We sell spa and hot-tub accessories online, direct to owners. They ask for a cordless robot that cleans the spa by itself, and we want one that arrives whole and does not come back.

1. It cleans the floor and seats of spas up to 3 x 3 m and 2 m deep in a run of one hour, with no bathers in the water. It travels at 0.1 m/s or more.
2. It picks up leaves and sand, keeps grit down to 0.15 mm, and holds 0.2 kg of wet debris, be it leaves or sand. The owner empties it without tools.
3. The owner takes it out at the surface, without reaching to the bottom, even when the battery is flat.
4. It works outdoors in chlorinated water of 5 to 40 °C, sealed to IP68 at 2 m.
5. Any grip bears 90 N upward, as when the robot is snatched out full of water.
6. It weighs at most 3 kg dry and packs within 350 x 300 x 260 mm.
7. It recharges overnight, in 8 hours. The battery passes UN 38.3 and stays under 100 Wh, so that parcel carriers accept it.
8. With the machine closed, a child's finger (8.6 mm probe) cannot reach any fast-turning part. No motor runs out of the water.
9. It survives parcel drops to ISTA 3A in its carton. Owners can replace worn brushes and tyres with a screwdriver, so that wear does not become a return.
10. We plan 30,000 a year, at a factory cost of 95 euros or less, battery included.
11. The maker is a moulder of plastics and rubber. Its plastic moulds can have at most three side actions, and final assembly is by hand.

**Design reasoning**

**What the water and the owner ask of it**

1. **Load cases.** Two metres of water press with 0.02 MPa. A snatched, flooded robot pulls 90 N on one grip. For the parcel I let the carton pass on 50 g. At 0.13 m/s and 0.25 m of brushed width, an hour sweeps 0.13 x 0.25 x 3,600 = 117 m², thirteen times the largest floor. So steering by time, tilt and bumps should do for the floor, and I spend nothing on mapping.

**Staying down, coming up**

2. **Float, and press down with the pump.** A heavy robot grips well but needs a pole or a line to fetch it. I make it slightly buoyant instead, with about 0.6 N of lift, and let the pump's jet hold it down. Without power it rises, unless it carries too much sand; only then does it need a line. One of floating polypropylene, 3.5 m long, is to lie in the box (it isn't in the model yet), and the owner loops it round the float handle's crossbar before every run, since a robot held down by sand is out of reach. It is 6 mm thick, too thick for the outlet's slots.

3. **Jet at 15° from upright.** The pump leans 30° to fit behind the basket. I plan on 1.15 L/s through a 670 mm² throat: 1.7 m/s, a jet of 2 N. Let out at 30° it would push 1.0 N forward with only 1.1 N on the floor, which needs a friction of 0.9. An outlet nozzle turns it to 15°: 0.5 N forward, 1.3 N down, friction 0.4.

4. **The handle is a float.** Its crossbar holds closed-cell foam and swings towards the surface, where the hand comes. Two foam blocks hold the tail up against the jet. Leaning back, the handle makes the robot about 317 mm high, too high for the carton. It therefore swings through 140° and folds ahead of the nose.

**The way of the dirt**

5. **Basket before the propeller.** A bag behind the pump would send leaves through the blades. Water enters a mouth of 10.8 x 74 mm behind the roller at 1.15 L/s / 799 mm² = 1.4 m/s, rises through a clear duct and falls into the basket. A silicone flap shuts the inlet afterwards. The mesh is 100 micron polyester, moulded into the basket. The tower that the basket is lifted by is hollow and would trap air. A vent of 1.2 mm would let through grit eight times as coarse as the 0.15 mm to be kept, so closed-cell foam fills the hollow. It lifts by 0.2 N, and the two blocks at the tail are smaller by about as much.

6. **Propeller.** It has three blades, 43 mm across with 24 mm pitch. At 4,000 rpm the pitch alone would carry 1.8 L/s; I count on 63 % of that. The motor gives 0.03 N m, and its coupling slips at 0.06.

**No shaft through the wall**

7. **Magnets instead of lip seals.** Three rotating seals in sandy water would be three ways to drown the battery. Each traction motor turns a disc with four magnets inside a closed 1.5 mm wall, and a like disc follows outside. The pump couples through a thin cup. This costs 24 magnets, but a jam only makes the coupling slip.

8. **A static main joint.** The housing closes on a 2.5 mm O-ring in a groove 1.9 mm deep, a squeeze of 24 %. Its 17 screws stand outside the ring, at most 39 mm apart.

**Two motors for wheels, roller and brushes**

9. **One gearmotor a side.** Separate roller motors would add two motors and two couplings, against the cost aim. A 16-tooth pinion turns the wheel by 64 teeth inside its rim, and three idlers carry the drive on to a 26-tooth roller gear. The roller's rim runs 1.39 times as fast as the tyre, so it scrubs.

| Traction, each side | Value |
|---|---|
| Motor | 0.12 N m at 100 rpm |
| At the wheel | x 4 = 0.48, about 0.4 N m after losses |
| Needed to push | at most 1.3 N x 0.0505 m = 0.07 N m with the basket empty; the rest is for brushing |
| Coupling slips | 0.6 N m at the wheel, 0.15 at the pinion |
| Pinion tooth at slip | 15 N / (6.9 x 1.25 x 0.3) = 6 MPa |
| Motor bearing | 40 N axial, against about 21 N of magnet pull (estimate) |

10. **Roller and side brushes.** Two roller halves run on an acetal tube hung from the chassis. Each side brush has a square shaft that passes through the roller gear into its half, held by one screw.

**Lid, latch and grips**

11. **Lifting by the float handle loads the lid.** The pull passes through the pivots, 46.5 mm ahead of the hinge. The latch, 150 mm ahead of it, takes 90 x 46.5 / 150 = 28 N, and the hinge 62 N. The hooks are therefore undercut by 12°, so that load draws them in. A spring pin in the hinge holds the lid open by friction.

12. **Fingers.** Louvres divide the outlet into slots of 5.4 to 5.5 mm at the throat, under 6 mm at the rim.

**Power**

13. **Four 18650 cells, 7.4 V and 6 Ah.** The drives take 3.2 A. Two cells would give 3 Ah, 56 minutes when new. Four leave room for ageing at 44 Wh.

14. **Leads** stay in the dry housing on keyed plugs; battery and pump have 10 A plugs. Two stainless posts sense the water. A magnet in the start slider works a reed switch through the wall. Another in the basket's floor works a second switch under the housing cover: with the basket out under water the pump's inlet is open to fingers, so the controller keeps the pump off until the basket is back.

**Making**

- Injection moulding for nearly everything: at 30,000 a year it serves the cost aim, and no plastic mould needs more than three side actions.
- ASA for lid, handles and rear cover, which take most of the sun; ABS for chassis, gear cases, basket and housing; PC for window and duct.
- Acetal for gears, wheels and snap pins, which run wet without grease.
- Glass-filled nylon for motor mounts and dry rotors; glass-filled PP for the propeller.
- EPDM pressed and cured for tyres and brushes.
- Mesh, silicone flaps and foam gaskets cut on steel-rule dies.
- Bought: brushed motors, pack, magnets, pins, seals, the floating line and 87 stainless screws.

**Assembly and service**

1. Fit contacts, slider, pack, motors and board into the hull, and plug in.
2. Weld the pump can to the housing cover, glue in the basket's reed switch, fit the pump motor from below, close the housing and test it with air.
3. Add gear cases, gears, side covers, chassis and intake.
4. Add floats, propeller, thrust tube, rear cover and rear handle.
5. Hang the rollers, push in the side brushes, pin on the wheels.
6. Glue foam and magnet into the basket and drop it in; build the lid with its handle and pin it to the hinge block.

The owner pulls a wheel off against its sloped snap pin and changes a side brush by one screw. The rollers need one screw more, under the basket.

**Check against the brief**

| Need | Verdict |
|---|---|
| 1. Speed, one hour | Met at rated load: 0.13 m/s; 3.2 of 6 Ah. The seats are open: wheels 101 mm across can't climb them, so a way up, such as floating, must be worked out. Coverage, grip and, in 40 °C water, a full hour below the cells' heat limit are to be tested |
| 2. Grit, 0.2 kg, no tools | Tool-free emptying met by a thumb latch and a lift-out basket. The mesh stops 0.1 mm, and the basket has no air hole to bypass it. Grit, pickup and full basket to be tested |
| 3. Comes to the surface | To be tested with leaves, on an estimated 0.6 N of lift. With sand it stays down: 0.2 kg weighs 1.2 N in water, and 0.6 N lifts only about 0.1 kg. The owner then draws it up by the floating line, which has 1.2 - 0.6 = 0.6 N to lift and 3.5 m for 2 m of water; that it keeps clear of the brushes is to be tested |
| 4. 5 to 40 °C, chlorine, IP68 | To be tested |
| 5. 90 N on any grip | To be tested; latch and hinge loads as above |
| 6. Mass | Budget 2.5 kg; to be weighed |
| 6. Packed size | Met: about 289 x 255 x 229 mm, within 350 x 300 x 260 |
| 7. Charging | 8 h met by sum: 6 Ah / 1.5 A = 4 h, plus the taper. A MOSFET keeps the pack's voltage off the wet contacts and takes 1.5 A x 0.02 ohm = 0.03 V of the charger's 8.4 V; a diode would take about 0.3 V and leave the pack short of full |
| 7. Battery | 44 of 100 Wh, met; UN 38.3 to be certified |
| 8. Finger | Met with the lid shut: slots under 6 mm and drains of 7.4 mm stop the 8.6 mm probe, and mesh guards the mouth; the open rollers turn at 62 rpm |
| 8. Stops out of water | To be tested with wet probes |
| 9. Drops | Open: 0.91 m at 50 g needs 910 / 50 = 18 mm of crush; the carton leaves (260 - 229) / 2 = 15.5 mm. The robot must get lower or bear more, then be drop-tested |
| 9. Owner's repairs | Met for brushes: one screw for a side brush, three for the rollers; for tyres, the pull that frees a wheel is to be tested |
| 10. Cost | Not costed; the parts must be priced against 95 euros. Three brushed motors, moulded gears and parts shared left and right serve it |
| 11. Maker's limits | Met: the basket needs three side actions, for its left, right and rear windows; assembly is by hand |

Weak spots:

- Lift is small, so the floats must be trimmed in a tank.
- Wet tyres must find a friction of 0.4, and more in reverse, against the water's drag; failing that, the outlet must turn the jet nearer upright.
- The pump motor sheds about 5 W into closed plastic, which matters in 40 °C water. The controller stops the drives when the pack's thermistor reads 60 °C, the usual limit for discharging such cells; whether a full hour fits below it is to be tested; if not, the motor needs a heat path to the water.
- Acetal ages in chlorine, so gears and wheels need a long soak, and another plastic if they crack.
- A new battery means taking the chassis off.

design.py (build123d, millimetres) builds the pieces and their assembly, and ends with product, the parts list, where each made piece names the folder of its shop programs. Part 1 of 3:

FILE: design.py
"""Cordless spa cleaning robot. x runs from the roller axis to the rear; the robot's left side is -y."""

import functools
import math

from build123d import *


CUT, KEEP = Mode.SUBTRACT, Mode.INTERSECT
UP, DOWN = (0, 0, 1), (0, 0, -1)
SIDES = (-1, 1)
WALL = 2.2
DRAFT = 0.7
PRESS = 0.04  # a steel pin's hole is so much smaller; idler and pump pins are also shut in between two blind holes
GLUE_PLAY = 0.05  # a dry disc's bore is so much larger than its shaft, for epoxy
SHEAR, SHEAR_DEPTH, CAP_T, MAGNET_PLAY = 0.2, 0.8, 1.2, 0.3  # an acetal cap melts into its recess by so much a side and so deep, and stays clear of the magnets
FOAM_T, FOAM_SQUEEZED = 3, 2.1  # gaskets of soft, self-adhesive EPDM foam
SWEEP = -1  # as a corner's radius: as round as its neighbours allow

# Thread-forming screws of 2.9 and 3.5 mm, A4 stainless
PILOT, CLEAR, BOSS, WELL = 2.3, 3.3, 6.4, 6.6
BIG_PILOT, BIG_CLEAR, BIG_BOSS, BIG_WELL = 2.8, 3.9, 7.4, 7.4
SUNK_HEAD = 6.72  # ISO 10642 M3


def leaning(origin, angle):
    """A plane whose x rises to the rear by that angle."""
    return Plane(origin, x_dir=(math.cos(math.radians(angle)), 0, math.sin(math.radians(angle))), z_dir=(-math.sin(math.radians(angle)), 0, math.cos(math.radians(angle))))


def polar(centre, r, angle):
    return centre[0] + r * math.cos(math.radians(angle)), centre[1] + r * math.sin(math.radians(angle))


def pad(x0, x1, y0, y1, r=0):
    return [(x0, y0, r), (x1, y0, r), (x1, y1, r), (x0, y1, r)]


def both(half):
    """An outline from its half on the +y side."""
    return [*half, *((p[0], -p[1], *p[2:]) for p in reversed(half) if p[1])]


# Axes, as (x, z). Pieces of the drive are drawn in the side view, with z outward from the robot's middle.
ROLLER_R, WHEEL_R = 28.5, 50.5
ROLLER, AXLE, PIVOT, HINGE = (0, ROLLER_R), (127, WHEEL_R), (84, 126), (130.5, 221.5)
HANDLE_LEAN, HANDLE_SWING, LID_SWING, LATCH_BEND = 30, 140, 80, 7.5
SIDE = Plane.XZ
BELLY = leaning((0, 0, -10), 20)
PUMP_LEAN, JET_LEAN = 30, 15  # from upright; the outlet turns the jet, so that tyres and rollers can hold against it
PUMP = leaning((116, 0, 95), -PUMP_LEAN)  # z is the pump's axis

# Gears: the pinion turns the wheel by its inner teeth, and the roller through three idlers
MODULE, BACKLASH = 1.25, 0.25
RING_TEETH, PINION_TEETH, IDLER_TEETH, ROLLER_TEETH = 64, 16, 20, 26
GEAR_Y, GEAR_W, COLLAR_W, COLLAR_D, JOURNAL_D, SQUARE, IDLER_PIN = 80.5, 8, 3.3, 23, 18, 10.5, 4
MOTOR = (AXLE[0] - MODULE * (RING_TEETH - PINION_TEETH) / 2, AXLE[1])
TRAIN_ANGLE = math.degrees(math.atan2(MOTOR[1] - ROLLER[1], MOTOR[0] - ROLLER[0]))
FIRST_IDLER = polar(MOTOR, -MODULE * (PINION_TEETH + IDLER_TEETH) / 2, TRAIN_ANGLE)
LAST_IDLER = polar(ROLLER, MODULE * (ROLLER_TEETH + IDLER_TEETH) / 2, TRAIN_ANGLE)
IDLERS = [FIRST_IDLER, polar(LAST_IDLER, MODULE * IDLER_TEETH, TRAIN_ANGLE + math.degrees(math.acos(math.dist(FIRST_IDLER, LAST_IDLER) / (2 * MODULE * IDLER_TEETH)))), LAST_IDLER]

# Wheel
TYRE_Y, WHEEL_FACE, RIM_R, SPOKES, POCKET_DEPTH = (92.9, 120), 119.5, 44.6, 5, 3.4
POST_D, POST_Y, HUB_Y, CAP_D = 14.4, (85.5, 116), 85.8, 27
PIVOT_D, PIN_D, PIN_BORE, BARB, BARB_L, WHEEL_CATCH = 10.4, 9, 9.4, 0.6, 4, 93

# Roller and side brushes
ROLLER_Y, ROLLER_BODY_R, ROLLER_BLADES, ROLLER_FLAPS, CORE_R, SUPPORT_R = (7, 74.5), 23.2, 16, 4, 13.2, 10.5
BRUSH_Y, BRUSH_R, BRUSH_BLADES, BRUSH_HUB_R, BRUSH_HUB_END, SHAFT_END = (98.5, 127.5), 28.5, 12, 12, 117.5, 64  # the blades are trimmed to end on the floor
BRUSH_GROOVE = (8.9, 101.2)  # radius and end of the hub's groove, in which the brush's inner lip catches
BRUSH_WAVE, BRUSH_START = [(0.17, 97), (0.17, 110), (0, 110), (0, 120), (0, 129)], -11
STEM = (4, 70)  # x and top of the post that carries the roller support
SUPPORT_BORE_R, SUPPORT_WINDOW = 8.3, pad(-5.9, 0.3, 1.7, 6.5, 0.8)  # the rollers flood and drain through windows beside the support's collar

# Gear case and side cover
CASE_Y, CASE_SEAM, COVER_Y, COVER_LOW, BUSH_Y, DISC_SHAFT = 76.5, 84.5, 96.5, 91.2, (74.6, 79.9), 11
IDLER_FOOT = CASE_Y - 0.4
CASE_FRONT = [(-24, 5, 23), (45, 4, 8), (58, 13, 20), (84, 22.5, 40)]
CASE_TOP = [(46, 66, 20), (22, 54, 20), (-24, 51.8, 23)]
CASE = [*CASE_FRONT, (146, 42, 8), (146, 66, 8), *CASE_TOP]
COVER = [*CASE_FRONT, (113, 31.6, 6), (113, 66, 6), *CASE_TOP]
COVER_SCREWS = [(62.5, 20.5), (31, 10), (14, 48), (84.5, 60.7), (103, 35)]
CASE_SCREWS = [(62, 31), (64, 60), (138, 58)]

# Lid: a dome turned about a line across the robot, with a wing on each side
DOME, DOME_R, DOME_HALF, DOME_SIDE_R = (108, 72), 133, 90, 68
LID_LEAN, LID_WALL = 28, 2.3
LID = leaning((DOME[0], 0, DOME[1]), LID_LEAN)
DECK_LINE = [(-40, 50), (170, 50), (170, 140), (122, 190, SWEEP), (102, 191, SWEEP), (82, 184, SWEEP), (40, 208), (-40, 208)]
LID_EDGE = [(-70, 20), (200, 20), (200, 160), (100, 160), (60, 125), (20, 65.5), (-8, 65.5), (-24, 62), (-70, 62)]
LID_END, WING_END = leaning((125, 0, 178), LID_LEAN + 3.2), leaning((97, 0, 196), LID_LEAN + 3.2)
WING = [  # angle up from the nose; foot, ridge and edge as (y, radius)
    (-12, (14, 127), (34, 130), (92, 123)),
    (-3, (32, 124.5), (47, 126.6), (94.5, 120)),
    (10, (52, 114), (66, 117), (98.5, 115.3)),
    (25, (64, 104.5), (77, 107.8), (104, 111)),
    (44, (70, 98), (83, 102), (110.5, 108)),
    (60, (72, 98), (86, 104), (112, 111.5)),
    (74, (70, 100), (95, 114.5), (109, 118.5)),
    (86, (60, 109), (100, 124), (104, 124.3)),
    (100, (52, 112), (101, 130), (104, 130)),
]
WINDOW = both([(-96, 16, SWEEP), (-79, 42, SWEEP), (-52, 56.5, SWEEP), (-24, 63.5, 6), (-16, 55, 6)])
BEZEL_W, BEZEL_H = 4.2, 2.4
BADGE = both([(112, 25.5), (92, 19.5, SWEEP), (73, 7, SWEEP)])  # z, y
BADGE_DEPTH, BADGE_TOP_R = 0.8, 85
VENTS = [(7.5, -53.5), (-3, 0), (7.5, 53.5)]
TABS, TAB_Y, TAB_T = [(-48, 82.5), (-17, 89.5), (17, 94)], 79.5, 3  # along and above the lid's plane
LID_SKIRT, GASKET_X = both([(-92.9, 12, 40), (-88.8, 46, 20), (-88.8, 71.5, 24), (53.75, 71.5, 12)]), 112.4  # the skirt closes the suction chamber on two gaskets, and ends at that x
SKIRT_VENT = 2.4  # a slot in the skirt's rear wall lets the air out when the robot floats nose down
LATCH_SEAT, LATCH_BAR, LATCH_HOOK, LATCH_LEAF, LATCH_HALF, LATCH_STOP = (-13, 0, 92), (-19.8, 56.4), 1.6, 1.8, 18, -12
BUTTON_X, BUTTON = -27.3, both([(60.5, 12), (57, 12), (54, 8.5), (51.5, 6)])  # z, y
BEZEL_NOTCH = 5

# Cheek: the pocket's back wall, its ledge and the skirt
POCKET, POCKET_Y, POCKET_R = (70, 105), 91, 350
LEDGE = [(-8.2, 68), (22, 72.5, SWEEP), (56, 83, SWEEP), (86, 100, SWEEP), (108, 123, SWEEP), (116.5, 146, SWEEP), (116, 159.5)]
SKIRT = [(123, 159.5), (127, 132, SWEEP), (112, 103.5, SWEEP), (86, 90, SWEEP), (74.5, 60, 3), (56, 51, SWEEP), (33, 47.5, 3), (20, 63, 10), (-8.2, 64.5)]
SKIRT_PLAN = [(-20, 91), (30, 111, SWEEP), (85, 113.5, SWEEP), (135, 107)]
CHEEK_TOP = [(114.5, 159.5), (100, 180.5), (80, 169.5, SWEEP), (58, 155, SWEEP), (34, 137.3, SWEEP), (12, 117, SWEEP), (-4, 90, SWEEP), (-8.2, 72)]
CHEEK_SEAM, LEDGE_SLIT, LEDGE_DRAIN = [(14.7, 115), (15.5, 115), (24, 74), (23.2, 74)], [(1, 66), (25, 70), (25, 75.5), (1, 71.7)], pad(54, 63, -102.8, -100.8, 0.8)
PIVOT_Y, PIVOT_CATCH, PIVOT_CAP_Y, PIVOT_CAP_D, DOG = 98.7, 94, 114.6, 14.5, (3.6, 96)

# Grip arch and rear handle: one band; x, half width, top, fullness
BAND, BAND_FOOT, BAND_SEAM = [(80, 93, 211.5, 2.3), (102, 93, 215.5, 2.55), (124, 92.5, 219.5, 2.8), (143, 91.5, 222.5, 2.9), (162, 89, 221.5, 2.9)], 136, 124
ARCH_FACE = leaning((86, 0, 170), -8)
GRIP_HALF, GRIP_TOP, GRIP_RIM, ARCH_NOTCH = 54, 208, (2.6, 0.8), pad(37, 47, 74.5, 90, 3)
ARCH_SCREWS = [(48, 59.4, 109), (59.5, 59.4, 103.3)]  # along the lid's plane, y, height of the seat
REAR_HANDLE = [(BAND_SEAM + 1.1, 163), (143, 141), (158, 158, SWEEP), (158, 185, SWEEP), (143, 232), (BAND_SEAM + 0.3, 232)]
REAR_SCREW, REAR_FIN = (143, 66, 168), 10
EYE_R, EYE_HALF, EYE_PLAY, HEEL, HINGE_PIN = 4.4, 8.4, 0.15, 6.5, (4, 26)
HEEL_CORE = (HINGE[0] - 5.4, 2.8)  # x and size of the hole that cores the heel out
BLOCK_X, BLOCK_HALF, BLOCK_Z, BLOCK_SCREW = (124.4, 142), 15, (216.5, 229), (135.6, 11.5)

# Float handle, drawn about its pivot; the crossbar is an arch about x
ARM_END_R, ARM_STEP, RIB = 10, 120, 2.2
ARM_FRONT = [(-19, 34, SWEEP), (-29, 78, SWEEP), (-33, 120, SWEEP), (-31, 150, SWEEP), (-25, 178)]
ARM_REAR = [(6.5, 32, SWEEP), (4.6, 80, SWEEP), (5.4, 123, SWEEP), (12, 152, SWEEP), (20, 178)]
ARM_OUTSIDE = [(117.5, -15), (118, 30, SWEEP), (120, 75, SWEEP), (116.5, 115, SWEEP), (106, 148, SWEEP), (84, 179)]  # y, z
ARM_INSIDE = [(99.3, -15), (99.3, 37.5, 2), (113.8, 39.3, 2), (114.4, 75, SWEEP), (112, 110, SWEEP), (103, 137, SWEEP), (82, 165)]
BAR_X, BAR_TOP, BAR_TOP_R, BAR_UNDER, BAR_UNDER_R = (-46, 21), 200, 240, (179.5, 172), 181
BAR_END = Plane((0, 84.5, 183), x_dir=(1, 0.045, 0), z_dir=(-0.045, 1, 0.36))
BAR_CORNER, BAR_BLEND = Plane((21, 98.6, 143.8), z_dir=(-0.236, 0.05, -1)), 5
BAR_SCREW, NAME_PLATE = (-29, 58, 179), both([(-16, 36, 3), (2, 47, 2)])
BAR_CHANNELS, BAR_CHANNEL_DEPTH = [pad(6, 20, 192, 202), [(80, 140), (90, 140), (90, 155), (80, 161)]], 1.4  # y, z; in the cover's seat, at its top and its low corners

# Sealed housing
HULL_X, HULL_Y, HULL_WALL, FLANGE_Z, FLANGE_W, DECK_T = (44, 161), 66, 2.4, (70, 74), 10.5, 2.5
HULL = both([(HULL_X[0], HULL_Y, 10), (HULL_X[1], HULL_Y, 19.5)])
HULL_NOSE, SCREW_LINE, SEAL_LINE, SEAL_CORD = 58.6, 6.6, 1.2, 2.5
DECK_Z = FLANGE_Z[1] + DECK_T
DECK_FRONT, DECK_SIDE, DECK_REAR = HULL_X[0] - SCREW_LINE + 1, HULL_Y + SCREW_LINE, HULL_X[1] + SCREW_LINE
DECK_SCREWS = both([(DECK_FRONT, 15), (DECK_FRONT, 44), (42.3, 67.7), (81, DECK_SIDE), (113, DECK_SIDE), (146, 72.2), (164.5, 58.8), (DECK_REAR, 30), (DECK_REAR, 0)])
CHASSIS_SCREWS = both([(52, DECK_SIDE), (129.5, DECK_SIDE)])
BREATHER = (62, 46)
MOTOR_FACE, GEARMOTOR_D, GEARMOTOR_L, GEARMOTOR_HOLES, BRACKET_EAR, BRACKET_SEAT = 54.4, 25, 52, 8.5, (18.5, 46), 44
DISC_R, MAGNET_R, MAGNET_D, MAGNET_H, DRY_FACE, WET_FACE, MAGNET_WALL = 18, 11.5, 10, 5, 63.4, 66.7, 1.5
PACK, PACK_AT = (37.2, 70, 37.2), 80.2
BOARD_X, BOARD_HALF, BOARD_Z, BOARD_T, BOARD_SCREWS = (120, 156), 52, 59, 1.6, both([(124.5, 48), (150.5, 48)])
PROBES, PROBE_Z, CONTACTS, PORT_Z, STUD_FLOOR = both([(129.5, 13)]), 35, both([(150, 12)]), 46, 3.6
STUD_L, STUD_PLAIN, STUD_HEAD, PORT_SKIN, LAMP = 10.5, 3, (9, 1.8), 1.2, (150, -30, 42.5)
SLIDER_X, SLIDER_Z, SLIDER_HALF, SLIDER_L, SLIDER_TRAVEL, SLIDER_SCREW = 109, (26, 32), 26, 20, 10, 32.5

# Pump, along its axis from the top of its pedestal
PUMP_FACE, CAN_R, CAN_SHOULDER, CUP_R, CUP_TOP, CAN_EAR, CAN_FOOT = 22, 18.7, 28, 9.3, 42.5, 23, (25.5, 33)
TUBE_SCREWS, TUBE_SEAT = [polar((0, 0), 28, 45 + 90 * k) for k in range(4)], 22
TUBE_Z, TUBE_R, VANES, BELL_Z, BELL_R = (48, 69.2), 22.6, 7, (31.3, 47.2), 17
THROAT_R, THROAT_Z, OUTLET_H, LOUVRES, LOUVRE_PITCH = 16, 9, 16, 4, 6.6  # along the jet from the rear cover
# At 4000 rpm and 0.03 N m: 1.15 L/s against 0.047 bar, and a jet of 2 N; it pushes 0.5 N forward and, less the lift, 1.3 N down
PROP_Z, PROP_R, PROP_HUB_R, PROP_BLADES, PROP_PITCH = (52, 62), 21.5, 10, 3, 24
BAR_MAGNET, INNER_MAGNET_R, OUTER_MAGNET_R, PUMP_PIN = (3, 6, 10), 4.9, 12.2, (38.5, 30)
ROTOR_BORE, ROTOR_SEAT, MOUNT_T = 3.1, 44.6, 2
CAN_SEAM = both([(-23.7, 30.9, 9), (23.7, 30.9, 9)])
PUMP_MOTOR_D, PUMP_MOTOR_L, PUMP_MOTOR_HOLES, PUMP_SHAFT = 35.8, 50, 12.5, 3.175

# Chassis, rear cover and basket
BAY = both([(-6, 78.8, 27), (173.8, 78.8, 32.3)])
BAY_WALL, FLOOR_Z, HOOD_X, LIP_Z = 3.1, DECK_Z + WALL, 114, (58, 60.5)
LATCH_RAMP = [(-27, 61.4), (LATCH_BAR[0], LATCH_BAR[1] + 0.5)]  # 32 degrees, for a hook that comes down at 43
APRON_END = leaning((16, 0, LIP_Z[1]), -3.5)
RIM = leaning((-6, 0, 89), 27)
LIP = both([(-27.5, 22, SWEEP), (-22, 62, SWEEP), (-12, 96, 12), (13, 104, 2), (16, 77)])
HOOD = both([(HOOD_X, 73), (125, 95), (177.5, 95, 46)])
HOOD_TOP, HOOD_FLAT, HOOD_EDGE, HOOD_SCREW = 72, 172, leaning((121, 0, 101), 33), (156, 46, 143)
HOOD_NOTCH = [(90, 70), (126, 70), (121.5, 154.2), (90, 138.2)]
HOOD_SHOULDER = Plane((156, 87, 133), z_dir=(0.68, 0.3, 0.67))
HOOD_GAP, HOOD_VENT = 0.05, (121, 0)
OUTLET, OUTLET_FLANGE, OUTLET_SEAT = leaning(PUMP.from_local_coords((0, 0, HOOD_TOP)), -JET_LEAN), both([(-27.5, 27.5, 20), (27.5, 27.5, 26.5)]), 0.7
SIDE_SLOTS = [[(x + u, z + w) for u, w in [(0, 0), (14.5, 7), (13.6, 8.8), (-0.9, 1.8)]] for x, z in [(130.3, 97), (50, 86)]]
DRAIN, DRAIN_FLAP, DRAIN_PEGS = pad(-0.4, 7, 23.5, 47.5, 2), pad(-2.6, 9.2, 7.5, 50, 1.5), [(3.3, 12), (3.3, 18.2)]
INTAKE_SCREW = (22, 44.4, 70)
MOUTH, MOUTH_AT = (10.8, 74), 50.4  # the suction mouth's size, and its place along the belly
FLOAT_Z = (82, 133)  # floats of 0.15 g/cm3 leave 0.6 N of lift in fresh water, and hold the tail up against the jet in a dive
INLET, BASKET_Z = (15, 28.4), 80
BASKET_MAGNET, BASKET_SENSOR = (57, 77.5), (66, -5)  # x and underside of the magnet in the basket's floor; x and y of its reed switch under the housing's cover
BASKET, BASKET_DRAFT, HUMP_X, TOWER = both([(0, 67, 12), (103, 67, 6)]), 1.5, -27.5, (88, 20, 168)
DUCT, DUCT_R, DUCT_HALF, DUCT_ANGLE, DUCT_SCREW, MESH_T = (138, 72), (107.5, 128), 40, 50, (21, 45, 91), 0.3


def slope(angle):
    return math.tan(math.radians(angle))


def outline(points, grow=0.0, z=0.0):
    """A closed wire through (x, y) or (x, y, corner radius), grown all round."""
    at = [Vector(p[0], p[1], z) for p in points]
    hand = math.copysign(1, sum(a.X * b.Y - b.X * a.Y for a, b in zip(at, at[1:] + at[:1])))
    corners = []
    for k, point in enumerate(points):
        before, after = at[k] - at[k - 1], at[(k + 1) % len(at)] - at[k]
        a, b = before.normalized(), after.normalized()
        turn = math.atan2(a.cross(b).Z, a.dot(b))
        out = (Vector(a.Y, -a.X) + Vector(b.Y, -b.X)).normalized() * hand
        tip, half, convex = at[k] + out * (grow / math.cos(turn / 2)), math.tan(abs(turn) / 2), math.copysign(1, turn * hand)
        r = point[2] if len(point) > 2 else 0
        r = 0.48 * min(before.length, after.length) / half if r == SWEEP else r
        r = max(r + grow * convex, 0.3) if r else 0
        corners.append((tip - a * r * half, tip - out * (convex * r * (1 / math.cos(turn / 2) - 1)), tip + b * r * half, r))
    edges = []
    for (start, middle, end, r), following in zip(corners, corners[1:] + corners[:1]):
        edges += [Edge.make_three_point_arc(start, middle, end)] if r else []
        edges.append(Edge.make_line(end, following[0]))
    return Wire(edges)


def slab(points, z0, z1, draft=DRAFT, grow=0.0, on=Plane.XY):
    """That outline drawn from z0 to z1; it narrows on the way by the draft."""
    if not draft:
        return Solid.extrude(on * Face(outline(points, grow, z0)), on.z_dir * (z1 - z0))
    return Solid.make_loft([on * outline(points, grow, z0), on * outline(points, grow - abs(z1 - z0) * slope(draft), z1)], ruled=True)


def across(points, half=150, grow=0.0):
    """A side view drawn straight across the robot."""
    return slab(points, -half, half, 0, grow, SIDE)


def peg(at, d, length, way=UP, draft=DRAFT):
    """A boss, or the core pin of a hole: d across at its root."""
    root = Plane(at, z_dir=way)
    return Solid.make_cone(d / 2, d / 2 - length * slope(draft), length, root) if draft else Solid.make_cylinder(d / 2, length, root)


def pilot(at, length, way=DOWN, d=PILOT):
    """The tapered hole for a thread-forming screw."""
    return peg(at, d + 0.1, length, way, 0.55)


def hole(at, length, way, d):
    return peg(at, d, length, way, 0)


def above(plane, z=0.0):
    return slab(pad(-400, 400, -400, 400), z, z + 400, 0, on=plane)


def behind(plane, x=0.0):
    return slab(pad(x, x + 400, -400, 400), -400, 400, 0, on=plane)


def turned(points, grow=0.0):
    """A section in (radius, z) turned about z."""
    return Solid.revolve(Plane.XZ * Face(outline(points, grow)), 360, Axis.Z)


def around(shape, count, start=0.0):
    return [shape.rotate(Axis.Z, start + 360 * k / count) for k in range(count)]


def pair(shape):
    return [shape, shape.mirror(Plane.XZ)]


def teeth(count, z=0.0, play=BACKLASH / 2, tip=1.0, root=1.25):
    """The outline of an involute gear with a pressure angle of 20 degrees, one tooth on +x."""
    pitch = MODULE * count / 2
    base, low, high = pitch * math.cos(math.radians(20)), pitch - root * MODULE, pitch + tip * MODULE
    involute = lambda r: math.sqrt(max((r / base) ** 2 - 1, 0)) - math.acos(min(base / r, 1))
    half = lambda r: math.degrees((math.pi * MODULE / 2 - play) / (2 * pitch) + involute(pitch) - involute(r))
    flank, edges = [max(base, low), pitch, high], []
    for k in range(count):
        at = lambda r, hand, tooth=k: (*polar((0, 0), r, 360 * tooth / count + hand * half(r)), z)
        edges += [Edge.make_line(at(low, -1), at(base, -1))] if low < base else []
        edges += [Edge.make_three_point_arc(*(at(r, -1) for r in flank)), Edge.make_line(at(high, -1), at(high, 1)), Edge.make_three_point_arc(*(at(r, 1) for r in flank[::-1]))]
        edges += [Edge.make_line(at(base, 1), at(low, 1))] if low < base else []
        edges.append(Edge.make_line(at(low, 1), at(low, -1, k + 1)))
    return Wire(edges)


def gear(count, z0, width=GEAR_W):
    return Solid.extrude(Face(teeth(count, z0)), (0, 0, width))


# ---- Lid ----


@functools.cache
def dome(grow=0.0):
    """The dome's whole round, with sides that lean a little."""
    with BuildPart() as body:
        with BuildSketch(Plane.XY.offset(DOME[1])):
            with BuildLine():
                crown = [(DOME[0] - DOME_SIDE_R - (DOME_R - DOME_SIDE_R + grow) * math.cos(a), (DOME_HALF + grow) * math.sin(a)) for a in (math.radians(k * 88 / 8) for k in range(-8, 9))]
                Spline(*crown)
                Polyline(crown[-1], (DOME[0], crown[-1][1] + 3), (DOME[0], crown[0][1] - 3), crown[0])
            make_face()
        revolve(axis=Axis((DOME[0], 0, DOME[1]), (0, 1, 0)))
    return body.part.solid().rotate(Axis((DOME[0], 0, DOME[1]), (0, 1, 0)), -90)


@functools.cache
def wing(grow=0.0, reach=0.0):
    """The wing on the +y side with all that lies under it; reach carries its top on outward."""
    sections = []
    for angle, foot, ridge, edge in WING:
        at = lambda y, r: Vector(polar(DOME, r, 180 - angle)[0], y, polar(DOME, r, 180 - angle)[1])
        foot, ridge, edge = [(y, r + 1.1 * grow) for y, r in (foot, ridge, edge)]
        crown = ((ridge[0] + edge[0]) / 2, (ridge[1] + edge[1]) / 2 + (edge[0] - ridge[0]) / 40)
        rest = [edge, *([(edge[0] + reach, edge[1])] if reach else []), (edge[0] + 1.6 * reach - 2.5, 55), (foot[0], 55), foot, ridge]
        sections.append(Wire([Edge.make_three_point_arc(at(*ridge), at(*crown), at(*edge)), *(Edge.make_line(at(*a), at(*b)) for a, b in zip(rest, rest[1:]))]))
    return Solid.make_loft(sections)


@functools.cache
def lid_body(grow=0.0, reach=0.0):
    """Dome, finger scoop and wings as one solid."""
    with BuildPart() as body:
        add(dome(grow))
        add(across(DECK_LINE, grow=grow), mode=KEEP)
        add(pair(wing(grow, reach).cut(behind(WING_END, grow)).solid()))
    return body.part


def on_lid(u, y, w):
    return LID.from_local_coords((u, y, w))


LATCH_FOOT = Plane(LATCH_SEAT, x_dir=LID.x_dir, z_dir=LID.z_dir)


def make_lid():
    with BuildPart() as lid:
        add(lid_body())
        add([across(LID_EDGE), behind(LID_END)], mode=CUT)
        add(lid_body(-LID_WALL, 20), mode=CUT)
        with BuildPart(mode=Mode.PRIVATE) as inside:  # the skirt, and bosses for the cheeks and the latch
            add(slab(LID_SKIRT, 64, 115, -0.55, 0.6, LID).cut(slab(LID_SKIRT, 64, 115, 0.55, -0.6, LID)))
            add(above(RIM, WALL + FOAM_SQUEEZED), mode=KEEP)
            add(behind(Plane.XY, GASKET_X), mode=CUT)
            add(slab(pad(LID_SKIRT[3][0] - 3, LID_SKIRT[3][0] + 3, -SKIRT_VENT / 2, SKIRT_VENT / 2), 85, 115, on=LID), mode=CUT)
            add([peg(on_lid(u, s * TAB_Y, w), BOSS, 14, LID.z_dir, -DRAFT) for u, w in TABS for s in SIDES])
            add([peg(LATCH_SEAT, BOSS, 22, LID.z_dir, -DRAFT), slab(pad(2, 4.6, -1.6, 1.6), 0, 22, -DRAFT, on=LATCH_FOOT)])
            add(lid_body(-LID_WALL / 2, 8), mode=KEEP)
        add(inside.part)
        add([peg(on_lid(u, s * y, w), WELL + 2.6, 10, -LID.z_dir, -DRAFT).cut(dome(-LID_WALL / 2)) for u, y, w in ARCH_SCREWS for s in SIDES])
        add([pilot(on_lid(u, s * TAB_Y, w), 7.4, LID.z_dir) for u, w in TABS for s in SIDES], mode=CUT)
        add(pilot(LATCH_SEAT, 20, LID.z_dir).intersect(dome(-LID_WALL + 0.4)).solid(), mode=CUT)
        add([peg(on_lid(u, s * y, w - WALL), WELL - 0.4, 10, -LID.z_dir, -DRAFT) for u, y, w in ARCH_SCREWS for s in SIDES], mode=CUT)
        add([hole(on_lid(u, s * y, w), 3, -LID.z_dir, CLEAR) for u, y, w in ARCH_SCREWS for s in SIDES], mode=CUT)
        add(slab(WINDOW, 70, 140, 0, -BEZEL_W, LID), mode=CUT)
        add([peg(on_lid(u, y, 108), 1.9, 30, LID.z_dir, -0.5) for u, y in VENTS], mode=CUT)  # let the air out
        add(badge_seat(), mode=CUT)
    return lid.part


FRONT = Plane((0, 0, 0), x_dir=UP, z_dir=(-1, 0, 0))  # the front view, as (z, y)


def badge_seat():
    """The badge's recess; its upper wall lies along the lid's pull."""
    with BuildPart() as seat:
        add(slab(BADGE, 8, 30, 0, on=FRONT))
        add([dome(-BADGE_DEPTH), peg(on_lid(-98 + BADGE_TOP_R, 0, 60), 2 * BADGE_TOP_R, 70, LID.z_dir, 0)], mode=CUT)
    return seat.part


def make_badge():
    with BuildPart() as badge:
        add(slab(BADGE, 8, 30, 0, -1.5, FRONT))
        add(dome(0.7), mode=KEEP)
        add([dome(0.04 - BADGE_DEPTH), peg((0, 0, 103 + 150), 300, 40, (-1, 0, 0), 0)], mode=CUT)
    return badge.part


def make_latch():
    """A leaf with a thumb button between two hooks, which are undercut by 12 degrees and lie 0.4 under the chassis's catches; 7 N frees them."""
    x, z = LATCH_BAR
    nose, back = x - LATCH_HOOK, x + 0.2 + LATCH_LEAF
    top, half = BUTTON[0]
    with BuildPart() as latch:
        add(across([(-15.9 - LATCH_LEAF, 89.1), (x + 0.2, z - 0.48), (nose, z - 0.1), (nose, z - 0.6), (back - 0.5, z - 2.55), (back, z - 2.55), (-15.9, 90)], 20))
        add(slab(both([(50, LATCH_HALF), (62, LATCH_HALF), (84, 16), (95, 16)]), 5, 30, 0, on=FRONT), mode=KEEP)
        add(slab(pad(50, top - LATCH_LEAF, -half - 0.7, half + 0.7), 5, 30, 0, on=FRONT), mode=CUT)
        add([slab(pad(top - LATCH_LEAF, top, -half, half), 0.5 - back, -BUTTON_X - 1, on=FRONT), slab(BUTTON, -BUTTON_X - LATCH_LEAF, -BUTTON_X, 0, on=FRONT)])
        add(slab(pad(-5, 3.2, -16.4, 16.4), -2.4, 0, 3, on=LATCH_FOOT))
        add(slab(pad(-CLEAR / 2, 6, -CLEAR / 2, CLEAR / 2), -3, 1, 3, 0.2, LATCH_FOOT), mode=CUT)
    return latch.part


def make_window():
    """A raised bezel that lies on the dome, round a pane that stands 0.7 proud of it."""
    with BuildPart() as window:
        extrude(LID * Face(outline(WINDOW, 0.35, 90)), 50, LID.z_dir, taper=1)
        add(dome(BEZEL_H), mode=KEEP)
        add(dome(0.04), mode=CUT)
        add(slab(WINDOW, 70, 140, 0, -BEZEL_W - 0.3, LID).intersect(dome(1)).solid().cut(dome(-1.3)))
        add(slab(WINDOW, 90, 140, -1, -BEZEL_W - 2.6, LID).cut(dome(0.7)), mode=CUT)
        add(pair(slab(pad(-22, -14, BEZEL_NOTCH - 1, BEZEL_NOTCH + 1), 120, 140, 0, on=LID).cut(dome(BEZEL_H - 1))), mode=CUT)
    return window.part


@functools.cache
def pocket_back(grow=0.0):
    """All that lies inboard of the pocket's back wall, on the left."""
    return Solid.make_sphere(POCKET_R + grow, Plane((POCKET[0], POCKET_R - POCKET_Y, POCKET[1]), x_dir=(0, 1, 0), z_dir=UP))


def pocket(grow=0.0):
    return slab([(-40, 66), *LEDGE[1:-1], (115.5, 200), (-40, 200)], 70, 120, -1.2, grow - 0.7, SIDE).cut(stop_pad(-grow))


def skirt_body(grow=0.0):
    return slab([(x, -y, *r) for x, y, *r in [(-20, 50), *SKIRT_PLAN, (135, 50)]], 30, 210, 0, grow)


def on_handle(x, z, swing=0.0):
    """Where a point of the handle lies in the side view."""
    return polar(PIVOT, math.hypot(x, z), math.degrees(math.atan2(z, x)) - HANDLE_LEAN + swing)


def stop_pad(grow=0.0):
    """Rises from the ledge to meet the upright arm."""
    return slab([on_handle(8.9, 16), on_handle(7.7, 31), (125, 146), (120, 125)], 107 + grow, 70, -DRAFT, grow, SIDE)


def dog_way():
    """The arc in the pivot's boss in which the arm's dog runs."""
    start, end = 90 - HANDLE_LEAN - 40, 90 - HANDLE_LEAN + HANDLE_SWING
    last = [on_handle(-DOG[0] - 0.02, r, HANDLE_SWING) for r in (14, 0)]
    return slab([PIVOT, *(polar(PIVOT, 14, start + (end - start) * k / 4) for k in range(5)), *last], PIVOT_Y + 1, DOG[1] - 0.4, 0, on=SIDE)


def ledge_slit(grow=0.0):
    return slab(LEDGE_SLIT, 70, 93 + grow, 1, grow, SIDE)


def make_left_cheek():
    out = SIDE.z_dir
    with BuildPart() as cheek:
        add(slab([*SKIRT, *CHEEK_TOP[::-1]], 70, 120, 0.6, 0.2, SIDE))
        add(skirt_body(), mode=KEEP)
        add(pocket().cut(pocket_back()), mode=CUT)
        add(skirt_body(-2).cut(pocket(2).cut(pocket_back(-2))), mode=CUT)
        add(peg((PIVOT[0], -PIVOT_Y, PIVOT[1]), 19, 14, -out, -2).cut(pocket_back(-1)))
        add(peg((PIVOT[0], -PIVOT_CATCH, PIVOT[1]), 12.4, 14, -out, -2), mode=CUT)
        add(peg((PIVOT[0], -PIVOT_CATCH, PIVOT[1]), PIN_BORE, 6, out, -DRAFT), mode=CUT)
        add([dog_way(), slab(CHEEK_SEAM, 70, 100, 0, on=SIDE).cut(pocket_back(-0.5)), ledge_slit(), slab(LEDGE_DRAIN, 77, 92, 1)], mode=CUT)
        for u, w in TABS:  # forked tabs under the lid's bosses, each on two ribs
            side = Plane(on_lid(u, 0, w), x_dir=LID.x_dir, z_dir=out)
            add(slab(pad(-8, 8, -TAB_T, 0), TAB_Y - 4, 92, -0.55, -0.05, side).intersect(pocket_back(-1)).solid())
            add([slab(pad(s * 7 - 0.6, s * 7 + 0.6, -20, -1), TAB_Y + 1, 92, -0.55, on=side).intersect(pocket_back(-1)).solid() for s in SIDES])
            add(slab(pad(-CLEAR / 2, CLEAR / 2, -5, 5), TAB_Y - 5, TAB_Y + CLEAR / 2, 0.6, 0.05, side), mode=CUT)
    return cheek.part


def make_right_cheek():
    with BuildPart() as cheek:
        add(make_left_cheek().mirror(Plane.XZ))
    return cheek.part


@functools.cache
def band(grow=0.0):
    """The body that the grip arch and the rear handle share."""
    sections = []
    for x, half, top, n in BAND:
        turns = [math.radians(a) for a in (6, 14, 25, 38, 52, 65, 76)]
        side = [(half + grow + 0.6, BAND_FOOT + grow), *(((half + grow) * math.cos(t) ** (2 / n), BAND_FOOT + (top + grow - BAND_FOOT) * math.sin(t) ** (2 / n)) for t in turns)]
        points = [(x, y, z) for y, z in [*side, (0, top + grow), *((-y, z) for y, z in side[::-1])]]
        sections.append(Wire([Edge.make_spline(points, parameters=list(range(len(points)))), Edge.make_line(points[-1], points[0])]))
    return Solid.make_loft(sections)


def grip_opening(grow=0.0):
    return slab(both([(150, GRIP_HALF + 3), (196, GRIP_HALF - 1, 17), (GRIP_TOP + 0.5, 22, SWEEP)]), -170, -70, 0, grow, FRONT)


def hinge_lug():
    """The eye in the side view; its flat heel lies on the block's rear wall when the lid is open."""
    heel = polar(HINGE, EYE_R + EYE_PLAY, LID_SWING)
    return [(116, HINGE[1] - EYE_R), (HINGE[0] + EYE_R, HINGE[1] - EYE_R, EYE_R - 0.2), (HINGE[0] + EYE_R, heel[1] - (HINGE[0] + EYE_R - heel[0]) / slope(LID_SWING), EYE_R), (*polar(heel, HEEL, LID_SWING + 90), 0.8), (119, 218.9)]


def make_grip_arch():
    with BuildPart() as arch:
        add(band())
        add(behind(ARCH_FACE), mode=KEEP)
        fillet(arch.faces().sort_by(Axis.X)[0].edges().sort_by(Axis.Z)[-1], 2)
        add(grip_opening(GRIP_RIM[0]).intersect(behind(ARCH_FACE, -GRIP_RIM[1])).solid().cut(behind(ARCH_FACE, 0.5)))
        add(band(-WALL).intersect(behind(ARCH_FACE, WALL)).solid(), mode=CUT)
        add(grip_opening().cut(behind(ARCH_FACE, WALL + 0.5)), mode=CUT)
        with BuildPart(mode=Mode.PRIVATE) as inside:
            add(pair(slab(pad(20, 90, GRIP_HALF + 1.2, GRIP_HALF + 2.6), 90, 140, -DRAFT, on=LID)))  # the opening's side walls
            add([slab(pad(40, 95, y - 0.7, y + 0.7), 110, 140, -DRAFT, on=LID).intersect(above(leaning((BAND_SEAM, 0, 210.3), 2.5))).solid() for y in (-7.5, -2.5, 2.5, 7.5)])  # ribs under the hinge eye
            add(slab(pad(72, 73.2, -GRIP_HALF - 2, GRIP_HALF + 2), 100, 140, -0.55, on=LID).cut(band(-8.5)))  # and across the band
            add([peg(on_lid(u, s * y, w), BOSS, 30, LID.z_dir, -DRAFT) for u, y, w in ARCH_SCREWS for s in SIDES])
            add(band(-WALL / 2), mode=KEEP)
            add(behind(ARCH_FACE, WALL / 2), mode=KEEP)
        add(inside.part)
        add([lid_body(0.4), behind(Plane.XY, BAND_SEAM), slab(pad(60, 140, -100, 100), 120, 163, 0), *pair(slab(ARCH_NOTCH, 90, 125, -DRAFT, on=LID))], mode=CUT)
        add([peg(on_lid(u, s * y, w), WELL + 3.2, 12, -LID.z_dir, -DRAFT) for u, y, w in ARCH_SCREWS for s in SIDES], mode=CUT)
        add([pilot(on_lid(u, s * y, w), 0.7 * u - 25, LID.z_dir).intersect(band(-1.2)).solid() for u, y, w in ARCH_SCREWS for s in SIDES], mode=CUT)
        add(across(hinge_lug(), EYE_HALF))
        add(hole((HEEL_CORE[0], -10, HINGE[1]), 20, (0, 1, 0), HEEL_CORE[1]), mode=CUT)
        add(hole((HINGE[0], -10, HINGE[1]), 20, (0, 1, 0), HINGE_PIN[0] - 2 * PRESS), mode=CUT)  # the spring pin's friction, 0.55 N m or more, holds the lid open against 0.4
    return arch.part


def handle_truss():
    """Ribs under the rear handle, which carry the hinge's twist to the posts."""
    front, rear = BAND_SEAM + 1.9, BLOCK_X[1] + 1.45
    corners = [(rear, BLOCK_HALF + 1.3), (front, 30), (rear, 44), (front + 3, GRIP_HALF + 3), REAR_SCREW[:2]]
    runs = [*zip(corners, corners[1:]), ((front, BLOCK_HALF + 1.3), (front, GRIP_HALF + 3)), ((rear, GRIP_HALF), REAR_SCREW[:2])]
    with BuildPart() as truss:
        add([rib for a, b in runs for rib in pair(slab(pad(0, math.dist(a, b), -0.5, 0.5), 190, 230, -0.55, on=Plane((*a, 0), x_dir=(b[0] - a[0], b[1] - a[1], 0))))])
        add(band(-10), mode=CUT)
    return truss.part


def make_rear_handle():
    x, y, z = REAR_SCREW
    with BuildPart() as handle:
        add(band())
        add(band(-2.6), mode=CUT)
        with BuildPart(mode=Mode.PRIVATE) as inside:
            add([peg((x, s * y, z), BIG_WELL + 3.4, 60, UP, -DRAFT) for s in SIDES])
            add(pair(slab(pad(128, 147, GRIP_HALF + 2, GRIP_HALF + 3.8), 182, 230, -DRAFT)))
            add(slab(pad(BLOCK_X[1] + 0.6, BLOCK_X[1] + 2.3, -GRIP_HALF - 3, GRIP_HALF + 3), GRIP_TOP + 3, 230, -DRAFT))
            add([slab(pad(x, x + REAR_FIN, s * y - 0.8, s * y + 0.8), z, 230, -0.55) for s in SIDES])  # each stands on a fin of the rear cover
            add(handle_truss())
            add(band(-1.3), mode=KEEP)
        add(inside.part)
        add(across(REAR_HANDLE), mode=KEEP)
        add([peg((x, s * y, z + 2.4), BIG_WELL, 60, UP, -DRAFT) for s in SIDES], mode=CUT)  # the screws' wells are left open
        add([hole((x, s * y, z - 1), 5, UP, BIG_CLEAR) for s in SIDES], mode=CUT)
        add(slab(pad(120, BLOCK_X[1] + 2.4, -BLOCK_HALF - 2.4, BLOCK_HALF + 2.4), BLOCK_Z[0] - 2.4, 230, -DRAFT).intersect(band(-1.3)).solid().intersect(across(REAR_HANDLE)).solid())
        add(slab(pad(110, BLOCK_X[1] + 0.5, -BLOCK_HALF - 0.2, BLOCK_HALF + 0.2), BLOCK_Z[0], 232, -DRAFT), mode=CUT)
        add([hole((BLOCK_SCREW[0], s * BLOCK_SCREW[1], 210), 8, UP, CLEAR) for s in SIDES], mode=CUT)
        add(hole((HINGE[0], -40, HINGE[1]), 80, (0, 1, 0), HINGE_PIN[0] + 0.3), mode=CUT)  # a shallow flute lets the hinge pin in
    return handle.part


def eye_pocket(z):
    """From its waist under the block's top to that height."""
    return slab(pad(120, HINGE[0] + EYE_R + EYE_PLAY, -EYE_HALF - EYE_PLAY, EYE_HALF + EYE_PLAY), BLOCK_Z[1] - 1, z, -0.55)


def make_top_block():
    """Carries the lid's hinge pin; the pocket's rear wall is the lid's stop."""
    with BuildPart() as block:
        add(Solid.make_loft([outline(pad(*BLOCK_X, -BLOCK_HALF, BLOCK_HALF, 1), z=BLOCK_Z[0]), outline(pad(BLOCK_X[0] + 3.5, BLOCK_X[1] - 1, 2 - BLOCK_HALF, BLOCK_HALF - 2, 1), z=BLOCK_Z[1])], ruled=True))
        add([eye_pocket(BLOCK_Z[0] - 1), eye_pocket(BLOCK_Z[1] + 1)], mode=CUT)
        add([slab(pad(137.8, 139.6, -8, 8), BLOCK_Z[0], BLOCK_Z[1] - 5.5), above(leaning((HINGE[0] + 4, 0, BLOCK_Z[1]), -24))], mode=CUT)
        add([pilot((BLOCK_SCREW[0], s * BLOCK_SCREW[1], BLOCK_Z[0]), 8, UP) for s in SIDES], mode=CUT)
        add(hole((HINGE[0], -20, HINGE[1]), 40, (0, 1, 0), HINGE_PIN[0] - 2 * PRESS), mode=CUT)
    return block.part


# ---- Float handle ----


def bar_arch(points, centre, grow=0.0):
    """A section in (x, z) turned about a line along x at that height."""
    axis = Axis((0, 0, centre), (1, 0, 0))
    return Solid.revolve(SIDE * Face(outline(points, grow)), 100, axis).rotate(axis, -50)


@functools.cache
def crossbar(grow=0.0):
    """The crossbar's body; it runs on past its open rear."""
    front, rear = BAR_X[0], BAR_X[1] + 12
    under = lambda x: BAR_UNDER[0] + (BAR_UNDER[1] - BAR_UNDER[0]) * (x - BAR_X[0]) / (BAR_X[1] - BAR_X[0])
    with BuildPart() as body:
        add(bar_arch([(front + 1.5, 120), (rear, 120), (rear, BAR_TOP + 0.3), (front - 0.6, BAR_TOP - 1.2, 13)], BAR_TOP - BAR_TOP_R, grow))
        add(bar_arch([(front - 9, 60), (rear + 9, 60), (rear + 9, under(rear + 9)), (front - 9, under(front - 9))], BAR_UNDER[1] - BAR_UNDER_R, -grow), mode=CUT)
        add([*pair(above(BAR_END, grow)), *pair(above(BAR_CORNER, grow))], mode=CUT)
        ends = [face for face in body.faces().filter_by(GeomType.PLANE) if abs(face.normal_at().Y) > 0.9]
        fillet([end.edges().sort_by(Axis.Z)[-1] for end in ends], max(BAR_BLEND + grow, 0.4))
    return body.part


ARM_VIEW = Plane((0, 0, 0), x_dir=(0, 1, 0), z_dir=(1, 0, 0))  # the front view, as (y, z)
ARM_SIDE = Plane((0, 0, 0), x_dir=(1, 0, 0), z_dir=(0, -1, 0))


def inside_arm(grow=0.0):
    """All that lies inboard of the arms' inner faces, which lean for the pull."""
    return slab([*ARM_INSIDE, *((-p[0], *p[1:]) for p in ARM_INSIDE[::-1])], 25, -50, -0.6, grow - 0.35, ARM_VIEW)


def outside_arm(grow=0.0):
    return slab([*ARM_OUTSIDE, *((-p[0], *p[1:]) for p in ARM_OUTSIDE[::-1])], -50, 30, 0, grow, ARM_VIEW)


def arm_shape(grow=0.0, draft=DRAFT):
    """The left arm's outline, drawn outward."""
    tip = [(-8.6, -11.3, ARM_END_R - 0.4), (11.2, -8.6, ARM_END_R - 0.4)]
    return slab([*ARM_FRONT[::-1], *tip, *ARM_REAR], 125, 78, -draft, grow, ARM_SIDE)


ARM_SLOTS = [
    [(-40, ARM_STEP), (-20.2, ARM_STEP), (-18.8, 150, SWEEP), (-13, 182), (-40, 182)],
    [(-6.4, ARM_STEP), (30, ARM_STEP), (30, 182), (9.5, 182), (-0.5, 150, SWEEP)],
]
OPEN_SLOT = [(-18, 89, 2.9), (-11.6, 89, 2.9), (-8.6, ARM_STEP, SWEEP), (-2.7, 150.4, SWEEP), (7.2, 182), (-10.8, 182), (-16.6, 150, SWEEP)]

def make_handle():
    x, y, z = BAR_SCREW
    out = ARM_SIDE.z_dir
    with BuildPart() as arm:
        add(arm_shape())
        add(outside_arm(), mode=KEEP)
        add(inside_arm(), mode=CUT)
        within, floor = arm_shape(-RIB, -DRAFT), inside_arm(WALL)
        panel = within.cut(outside_arm(-1.8), slab(OPEN_SLOT, 90, 125, 0, RIB, ARM_SIDE), above(Plane.XY, ARM_STEP + 1))
        slots = [slab(slot, 125, 78, DRAFT, 0.3, ARM_SIDE).intersect(within).solid().cut(floor) for slot in ARM_SLOTS]
        add(panel, mode=CUT)
        add([*slots, slab(OPEN_SLOT, 125, 78, DRAFT, 0.3, ARM_SIDE)], mode=CUT)
        add(within.cut(floor, above(leaning((0, 0, 34.3), -4)), peg((0, -95, -4), 23, PIVOT_CAP_Y - 95.3, out)), mode=CUT)
        add(slab(pad(-DOG[0], DOG[0], 5.8, 9.4), DOG[1], 100, 0, on=ARM_SIDE))
        add(peg((0, -98, 0), PIVOT_D + 0.25, 20, out, -0.6), mode=CUT)
    with BuildPart() as handle:
        add(crossbar())
        add(behind(Plane.XY, BAR_X[1]), mode=CUT)
        add(pair(arm.part))
        add([crossbar(-WALL), slab(NAME_PLATE, 180, 210, 0).cut(crossbar(-0.6))], mode=CUT)
        add([peg((x, s * y, z), BOSS, 16, (-1, 0, 0), -DRAFT).intersect(crossbar(-1)).solid() for s in SIDES])
        add([pilot((x, s * y, z), 11, (-1, 0, 0)) for s in SIDES], mode=CUT)
    return handle.part


def make_crossbar_cover():
    x, y, z = BAR_SCREW
    mouth = lambda grow: crossbar(grow).cut(behind(Plane.XY, BAR_X[1])).faces().sort_by(Axis.X)[-1]
    with BuildPart() as cover:
        extrude(mouth(-1), 2.6, (1, 0, 0))
        extrude(mouth(-WALL - 0.4).cut(mouth(-WALL - 2)), 1.8, (-1, 0, 0))  # locating lip
        add([peg((x, s * y, z), WELL + 2.8, BAR_X[1] + 1 - x, (1, 0, 0), -DRAFT) for s in SIDES])
        add([peg((x + WALL, s * y, z), WELL, 60, (1, 0, 0), -DRAFT) for s in SIDES], mode=CUT)
        add([hole((x, s * y, z), 5, (1, 0, 0), CLEAR) for s in SIDES], mode=CUT)
        add(pair(slab(pad(y - 7, y + 7, 150, z + 6.5, 6), BAR_X[1] + 2.7, BAR_X[1] + 1.6, 55, on=ARM_VIEW)), mode=CUT)  # scallops
        add([cut for channel in BAR_CHANNELS for cut in pair(slab(channel, BAR_X[1] - 2, BAR_X[1] + BAR_CHANNEL_DEPTH, on=ARM_VIEW))], mode=CUT)  # the crossbar floods and drains round its float
    return cover.part


def make_crossbar_float():
    """Closed-cell foam in the crossbar, notched for the cover's screws."""
    x, y, z = BAR_SCREW
    with BuildPart() as foam:
        add(crossbar(-WALL - 0.4))
        add([behind(Plane.XY, BAR_X[1] - 2.8), *pair(slab(pad(-60, 40, 85, 110), 100, 220, 0))], mode=CUT)
        add(pair(slab(pad(y - 5.8, y + 5.8, 140, z + 5.8, 5.5), -60, 40, 0, on=ARM_VIEW)) + pair(slab(pad(-60, x - 4, y - 5.8, 110), 100, 220, 0)), mode=CUT)
    return foam.part


def snap_pin(cap_d, cap_y, catch, shank=(), dome_h=0.5, ramp=0.0):
    """A capped pin whose slit end springs out behind a shoulder; ramp slopes the barb's back."""
    r, tip, top = PIN_D / 2, catch - 0.15 - BARB_L, cap_y + 2.2
    with BuildPart() as pin:
        add(turned([(2.9, tip), (r - 0.5, tip), (r + BARB, catch - 0.9 - ramp / 2), (r + BARB, catch - 0.15 - 0.75 * ramp), (r, catch - 0.15 + ramp / 4), *(shank or [(r, cap_y)]), (cap_d / 2, cap_y + cap_d / 60), (cap_d / 2, top, 0.8), (cap_d / 8, top + dome_h, SWEEP), (0, top + dome_h), (0, cap_y), (2.5, cap_y)]))
        add(slab(pad(-1.2, 1.2, -7, 7), tip, tip + 17, 1), mode=CUT)
        add([slab(pad(-7, 7, s * 3.9, s * 7), tip, tip + 5, 0) for s in SIDES], mode=CUT)
    return pin.part


def make_pivot_pin():
    return snap_pin(PIVOT_CAP_D, PIVOT_CAP_Y, PIVOT_CATCH, [(PIN_D / 2, PIVOT_Y + 0.2), (PIVOT_D / 2, PIVOT_Y + 0.9), (PIVOT_D / 2, PIVOT_CAP_Y)])


def make_wheel_pin():
    """Its barbs slope back at 50 degrees: a firm pull on the wheel draws it out, to clean the gears."""
    return snap_pin(CAP_D, POST_Y[1] + 1.3, WHEEL_CATCH, ramp=BARB / slope(50))


# ---- Wheels, rollers and gears ----


def wheel_pockets(grow=0.0):
    """The five sunken fields between the spokes."""
    half = [(*polar((0, 0), 21.2, 0), SWEEP), (*polar((0, 0), 20, 23.5), 2.5), (*polar((0, 0), 31, 28), SWEEP), (*polar((0, 0), 42.4, 26.5), 1.5), (*polar((0, 0), 42.8, 10), SWEEP)]
    return around(slab(both(half), WHEEL_FACE + 0.5, WHEEL_FACE - POCKET_DEPTH - grow, 15, grow), SPOKES, 90 + 180 / SPOKES)


def tyre_keys():
    return around(slab(pad(RIM_R - 1.2, RIM_R + 1.3, -1.5, 1.5), TYRE_Y[0] + 1, TYRE_Y[1] - 8), SPOKES)


def make_wheel():
    inner, back = TYRE_Y[0], WHEEL_FACE - 2
    with BuildPart() as wheel:
        add(turned([(0, inner), (RIM_R + 1.4, inner), (RIM_R + 1.4, inner + 1.5), (RIM_R + 0.3, inner + 1.5), (RIM_R, WHEEL_FACE), (0, WHEEL_FACE)]))
        add(tyre_keys())
        add(Solid.make_loft([teeth(RING_TEETH, inner, -0.6, 1.35, 0.65), teeth(RING_TEETH, back, -0.08, 1.15, 0.85)], ruled=True), mode=CUT)
        add([p.intersect(peg((0, 0, 100), 2 * RIM_R - 2, WHEEL_FACE - 101, UP, 0)).solid() for p in wheel_pockets(1.8)])
        add(turned([(0, HUB_Y), (9.6, HUB_Y), (10, POST_Y[1] - 1), (CAP_D / 2 + 2.2, POST_Y[1] - 1), (CAP_D / 2 + 2.4, back + 1), (0, back + 1)]))
        add(wheel_pockets(), mode=CUT)
        add(peg((0, 0, POST_Y[1] + 1), CAP_D + 1, 5, UP, -2), mode=CUT)
        add(peg((0, 0, POST_Y[0]), POST_D + 0.5, 35), mode=CUT)
    return wheel.part


def make_tyre():
    inner, outer = TYRE_Y
    with BuildPart() as tyre:
        add(turned([(RIM_R + 1.5, inner), (WHEEL_R, inner, 1), (WHEEL_R, outer, 1.5), (RIM_R - 1.05, outer), (RIM_R - 0.75, inner + 1.6), (RIM_R + 1.5, inner + 1.6)]))
        add(tyre_keys(), mode=CUT)
    return tyre.part


def square(side):
    return pad(-side / 2, side / 2, -side / 2, side / 2, 1.5)


def core_body(grow=0.0):
    """The roller core's outside, with four keys for the brush."""
    with BuildPart() as body:
        add(peg((0, 0, ROLLER_Y[0] - 1), 2 * (CORE_R + grow), CASE_Y - 0.6 - ROLLER_Y[0] + 1, UP, 0.62))
        add(around(slab(pad(CORE_R - 2, CORE_R + 1.5, -1.6, 1.6), ROLLER_Y[0] - 1, CASE_Y - 0.6, 0.62, grow), 4))
    return body.part


def make_roller_core():
    with BuildPart() as core:
        add(core_body())
        add(peg((0, 0, 2), 2 * SUPPORT_R + 0.5, CASE_Y - 0.6 - 2 - WALL, UP, 0.62), mode=CUT)
        add(slab(square(SQUARE), CASE_Y - 2, SHAFT_END - 2, grow=1.7))
        add(peg((0, 0, SHAFT_END - 1), BIG_BOSS, 12, DOWN))
        add(slab(square(SQUARE), SHAFT_END, CASE_Y, -0.55), mode=CUT)
        add(pilot((0, 0, SHAFT_END), 15, DOWN, BIG_PILOT), mode=CUT)
    return core.part


def make_roller_brush():
    """Two tubes with webs between them, and blades slit into flaps; the cells taper from both ends."""
    y0, y1 = ROLLER_Y
    with BuildPart() as brush:
        with BuildSketch(Plane.XY.offset(y0)):
            Circle(ROLLER_BODY_R)
            with PolarLocations(CORE_R + 1, ROLLER_BLADES, 180 / ROLLER_BLADES):
                Rectangle(ROLLER_R - CORE_R - 1.02, 1.3, align=(Align.MIN, Align.CENTER))
        extrude(amount=y1 - y0)
        with BuildSketch(Plane.XY.offset(y0), mode=Mode.PRIVATE) as cells:
            Circle(ROLLER_BODY_R - 1.4)
            Circle(CORE_R + 2.5, mode=CUT)
            with PolarLocations(CORE_R + 1, ROLLER_BLADES, 180 / ROLLER_BLADES):
                Rectangle(ROLLER_R, 1.1, align=(Align.MIN, Align.CENTER), mode=CUT)
        cores = extrude(cells.sketch, (y1 - y0) / 2, taper=0.5, mode=Mode.PRIVATE)
        add([cores, cores.mirror(Plane.XY.offset((y0 + y1) / 2)), core_body(-0.22)], mode=CUT)
        for k in range(1, ROLLER_FLAPS):
            y = y0 + (y1 - y0) * k / ROLLER_FLAPS
            add(turned(pad(ROLLER_BODY_R - 0.5, ROLLER_BODY_R + 0.7, y - 0.6, y + 0.6)))
            add(turned(pad(ROLLER_BODY_R + 1.5, ROLLER_R + 1, y - 0.5, y + 0.5)), mode=CUT)
    return brush.part


def window_plane(way):
    """Looks up (1) or down (-1) from the roller's axis."""
    return Plane((0, 0, 0), x_dir=(1, 0, 0), z_dir=(0, way, 0))


def make_roller_support():
    """A tube on each side of a collar, hung from the chassis."""
    x, top = STEM[0], STEM[1] - ROLLER_R
    with BuildPart() as support:
        add(turned(both([(0, 1), (SUPPORT_BORE_R, 1), (SUPPORT_BORE_R + 0.5, 50), (SUPPORT_R - 0.46, 50), (SUPPORT_R, 5.7), (11.7, 5.7), (11.8, 1.4), (20, 1.4, 1)])))
        add(slab([(x - 8, 15), (x + 8, 15), (x + 2.5, top - 8), (x - 2.5, top - 8)], -1.3, 1.3, 0))  # stem
        add(peg((x, top, 0), BOSS, 11, (0, -1, 0), 0))
        add(pilot((x, top, 0), 10, (0, -1, 0)), mode=CUT)
        windows = [slab(SUPPORT_WINDOW, 4, 13, -DRAFT, on=window_plane(s)) for s in SIDES]  # the upper ones let the air out, the lower ones the water in
        add([*windows, *(window.mirror(Plane.XY) for window in windows)], mode=CUT)
    return support.part


def blade_wave(r, shift=0.0):
    """The middle line of a side brush's blade at that radius, moved sideways by shift."""
    return Edge.make_bezier(*((r, shift - lean * r, z) for lean, z in BRUSH_WAVE))


def brush_blade():
    """A blade along x, before its outline is trimmed."""
    sections = []
    for r, thick in ((BRUSH_HUB_R - 1.5, 1.7), (BRUSH_R + 1, 1)):
        a, b = (blade_wave(r, s * thick / 2) for s in SIDES)
        sections.append(Wire([a, Edge.make_line(a @ 1, b @ 1), b, Edge.make_line(b @ 0, a @ 0)]))
    return Solid.make_loft(sections, ruled=True)


def make_left_side_brush():
    y0, y1 = BRUSH_Y
    with BuildPart() as brush:
        trim = across([(5, y0), (BRUSH_R - 0.4, y0, 5), (BRUSH_R, y1), (BRUSH_R - 1, y1), (20.5, 124, SWEEP), (BRUSH_HUB_R - 1, BRUSH_HUB_END - 3), (5, BRUSH_HUB_END - 3)], 10)
        add(around(brush_blade().intersect(trim).solid(), BRUSH_BLADES, BRUSH_START))
        add(peg((0, 0, y0), 2 * BRUSH_HUB_R, BRUSH_HUB_END - y0, UP, 0))
        add(hub_body(-0.15), mode=CUT)
    return brush.part


def make_right_side_brush():
    with BuildPart() as brush:
        add(make_left_side_brush().mirror(Plane.XZ))
    return brush.part


def hub_body(grow=0.0):
    with BuildPart() as body:
        add(peg((0, 0, BRUSH_Y[0] - 0.5), 20.2 + 2 * grow, 21))
        add(turned(pad(BRUSH_GROOVE[0] + grow, BRUSH_HUB_R, BRUSH_Y[0] - 1, BRUSH_GROOVE[1] + grow)), mode=CUT)
        add(around(slab(pad(8.5, 10.9, -1.2, 1.2), BRUSH_Y[0] - 0.5, 110, grow=grow), 4))
    return body.part


def make_brush_hub():
    """The side brush's rigid cup, with a square shaft through the roller gear into the roller."""
    with BuildPart() as hub:
        add(hub_body())
        add(above(Plane.XY, BRUSH_HUB_END - 1.5), mode=CUT)
        add(peg((0, 0, BRUSH_Y[0] - 0.5), 24, 1.2, DOWN, 0))
        add(slab(square(SQUARE - 0.2), SHAFT_END, BRUSH_Y[0] - 1, -0.55))
        add(peg((0, 0, BRUSH_Y[0] + 1), 14, 20, UP, -3), mode=CUT)
        add(peg((0, 0, SHAFT_END + 3), BIG_WELL - 0.2, 40, UP, -0.55), mode=CUT)
        add(hole((0, 0, SHAFT_END), 4, UP, BIG_CLEAR), mode=CUT)
    return hub.part


def gear_web(r0, r1):
    """The hollows on both sides of a gear's web."""
    middle = GEAR_Y + GEAR_W / 2
    return [turned([(r0, middle + s * 1.2), (r1, middle + s * 1.2), (r1 + 0.1, middle + s * 4.5), (r0 - 0.1, middle + s * 4.5)]) for s in SIDES]


def make_idler():
    with BuildPart() as idler:
        add(gear(IDLER_TEETH, GEAR_Y))
        add(gear_web(4.4, 8.8), mode=CUT)
        add(peg((0, 0, GEAR_Y), IDLER_PIN + 0.25, GEAR_W, UP, 0), mode=CUT)
    return idler.part


def make_roller_gear():
    with BuildPart() as wheel:
        add(gear(ROLLER_TEETH, GEAR_Y))
        add(gear_web(JOURNAL_D / 2 + 0.3, 12.6), mode=CUT)
        add([peg((0, 0, GEAR_Y), JOURNAL_D, GEAR_Y - CASE_Y + 0.3, DOWN), peg((0, 0, GEAR_Y + GEAR_W), JOURNAL_D, COVER_Y - 0.3 - GEAR_Y - GEAR_W)])
        add(slab(square(SQUARE + 0.3), CASE_Y - 1, COVER_Y + 1, -0.55), mode=CUT)
    return wheel.part
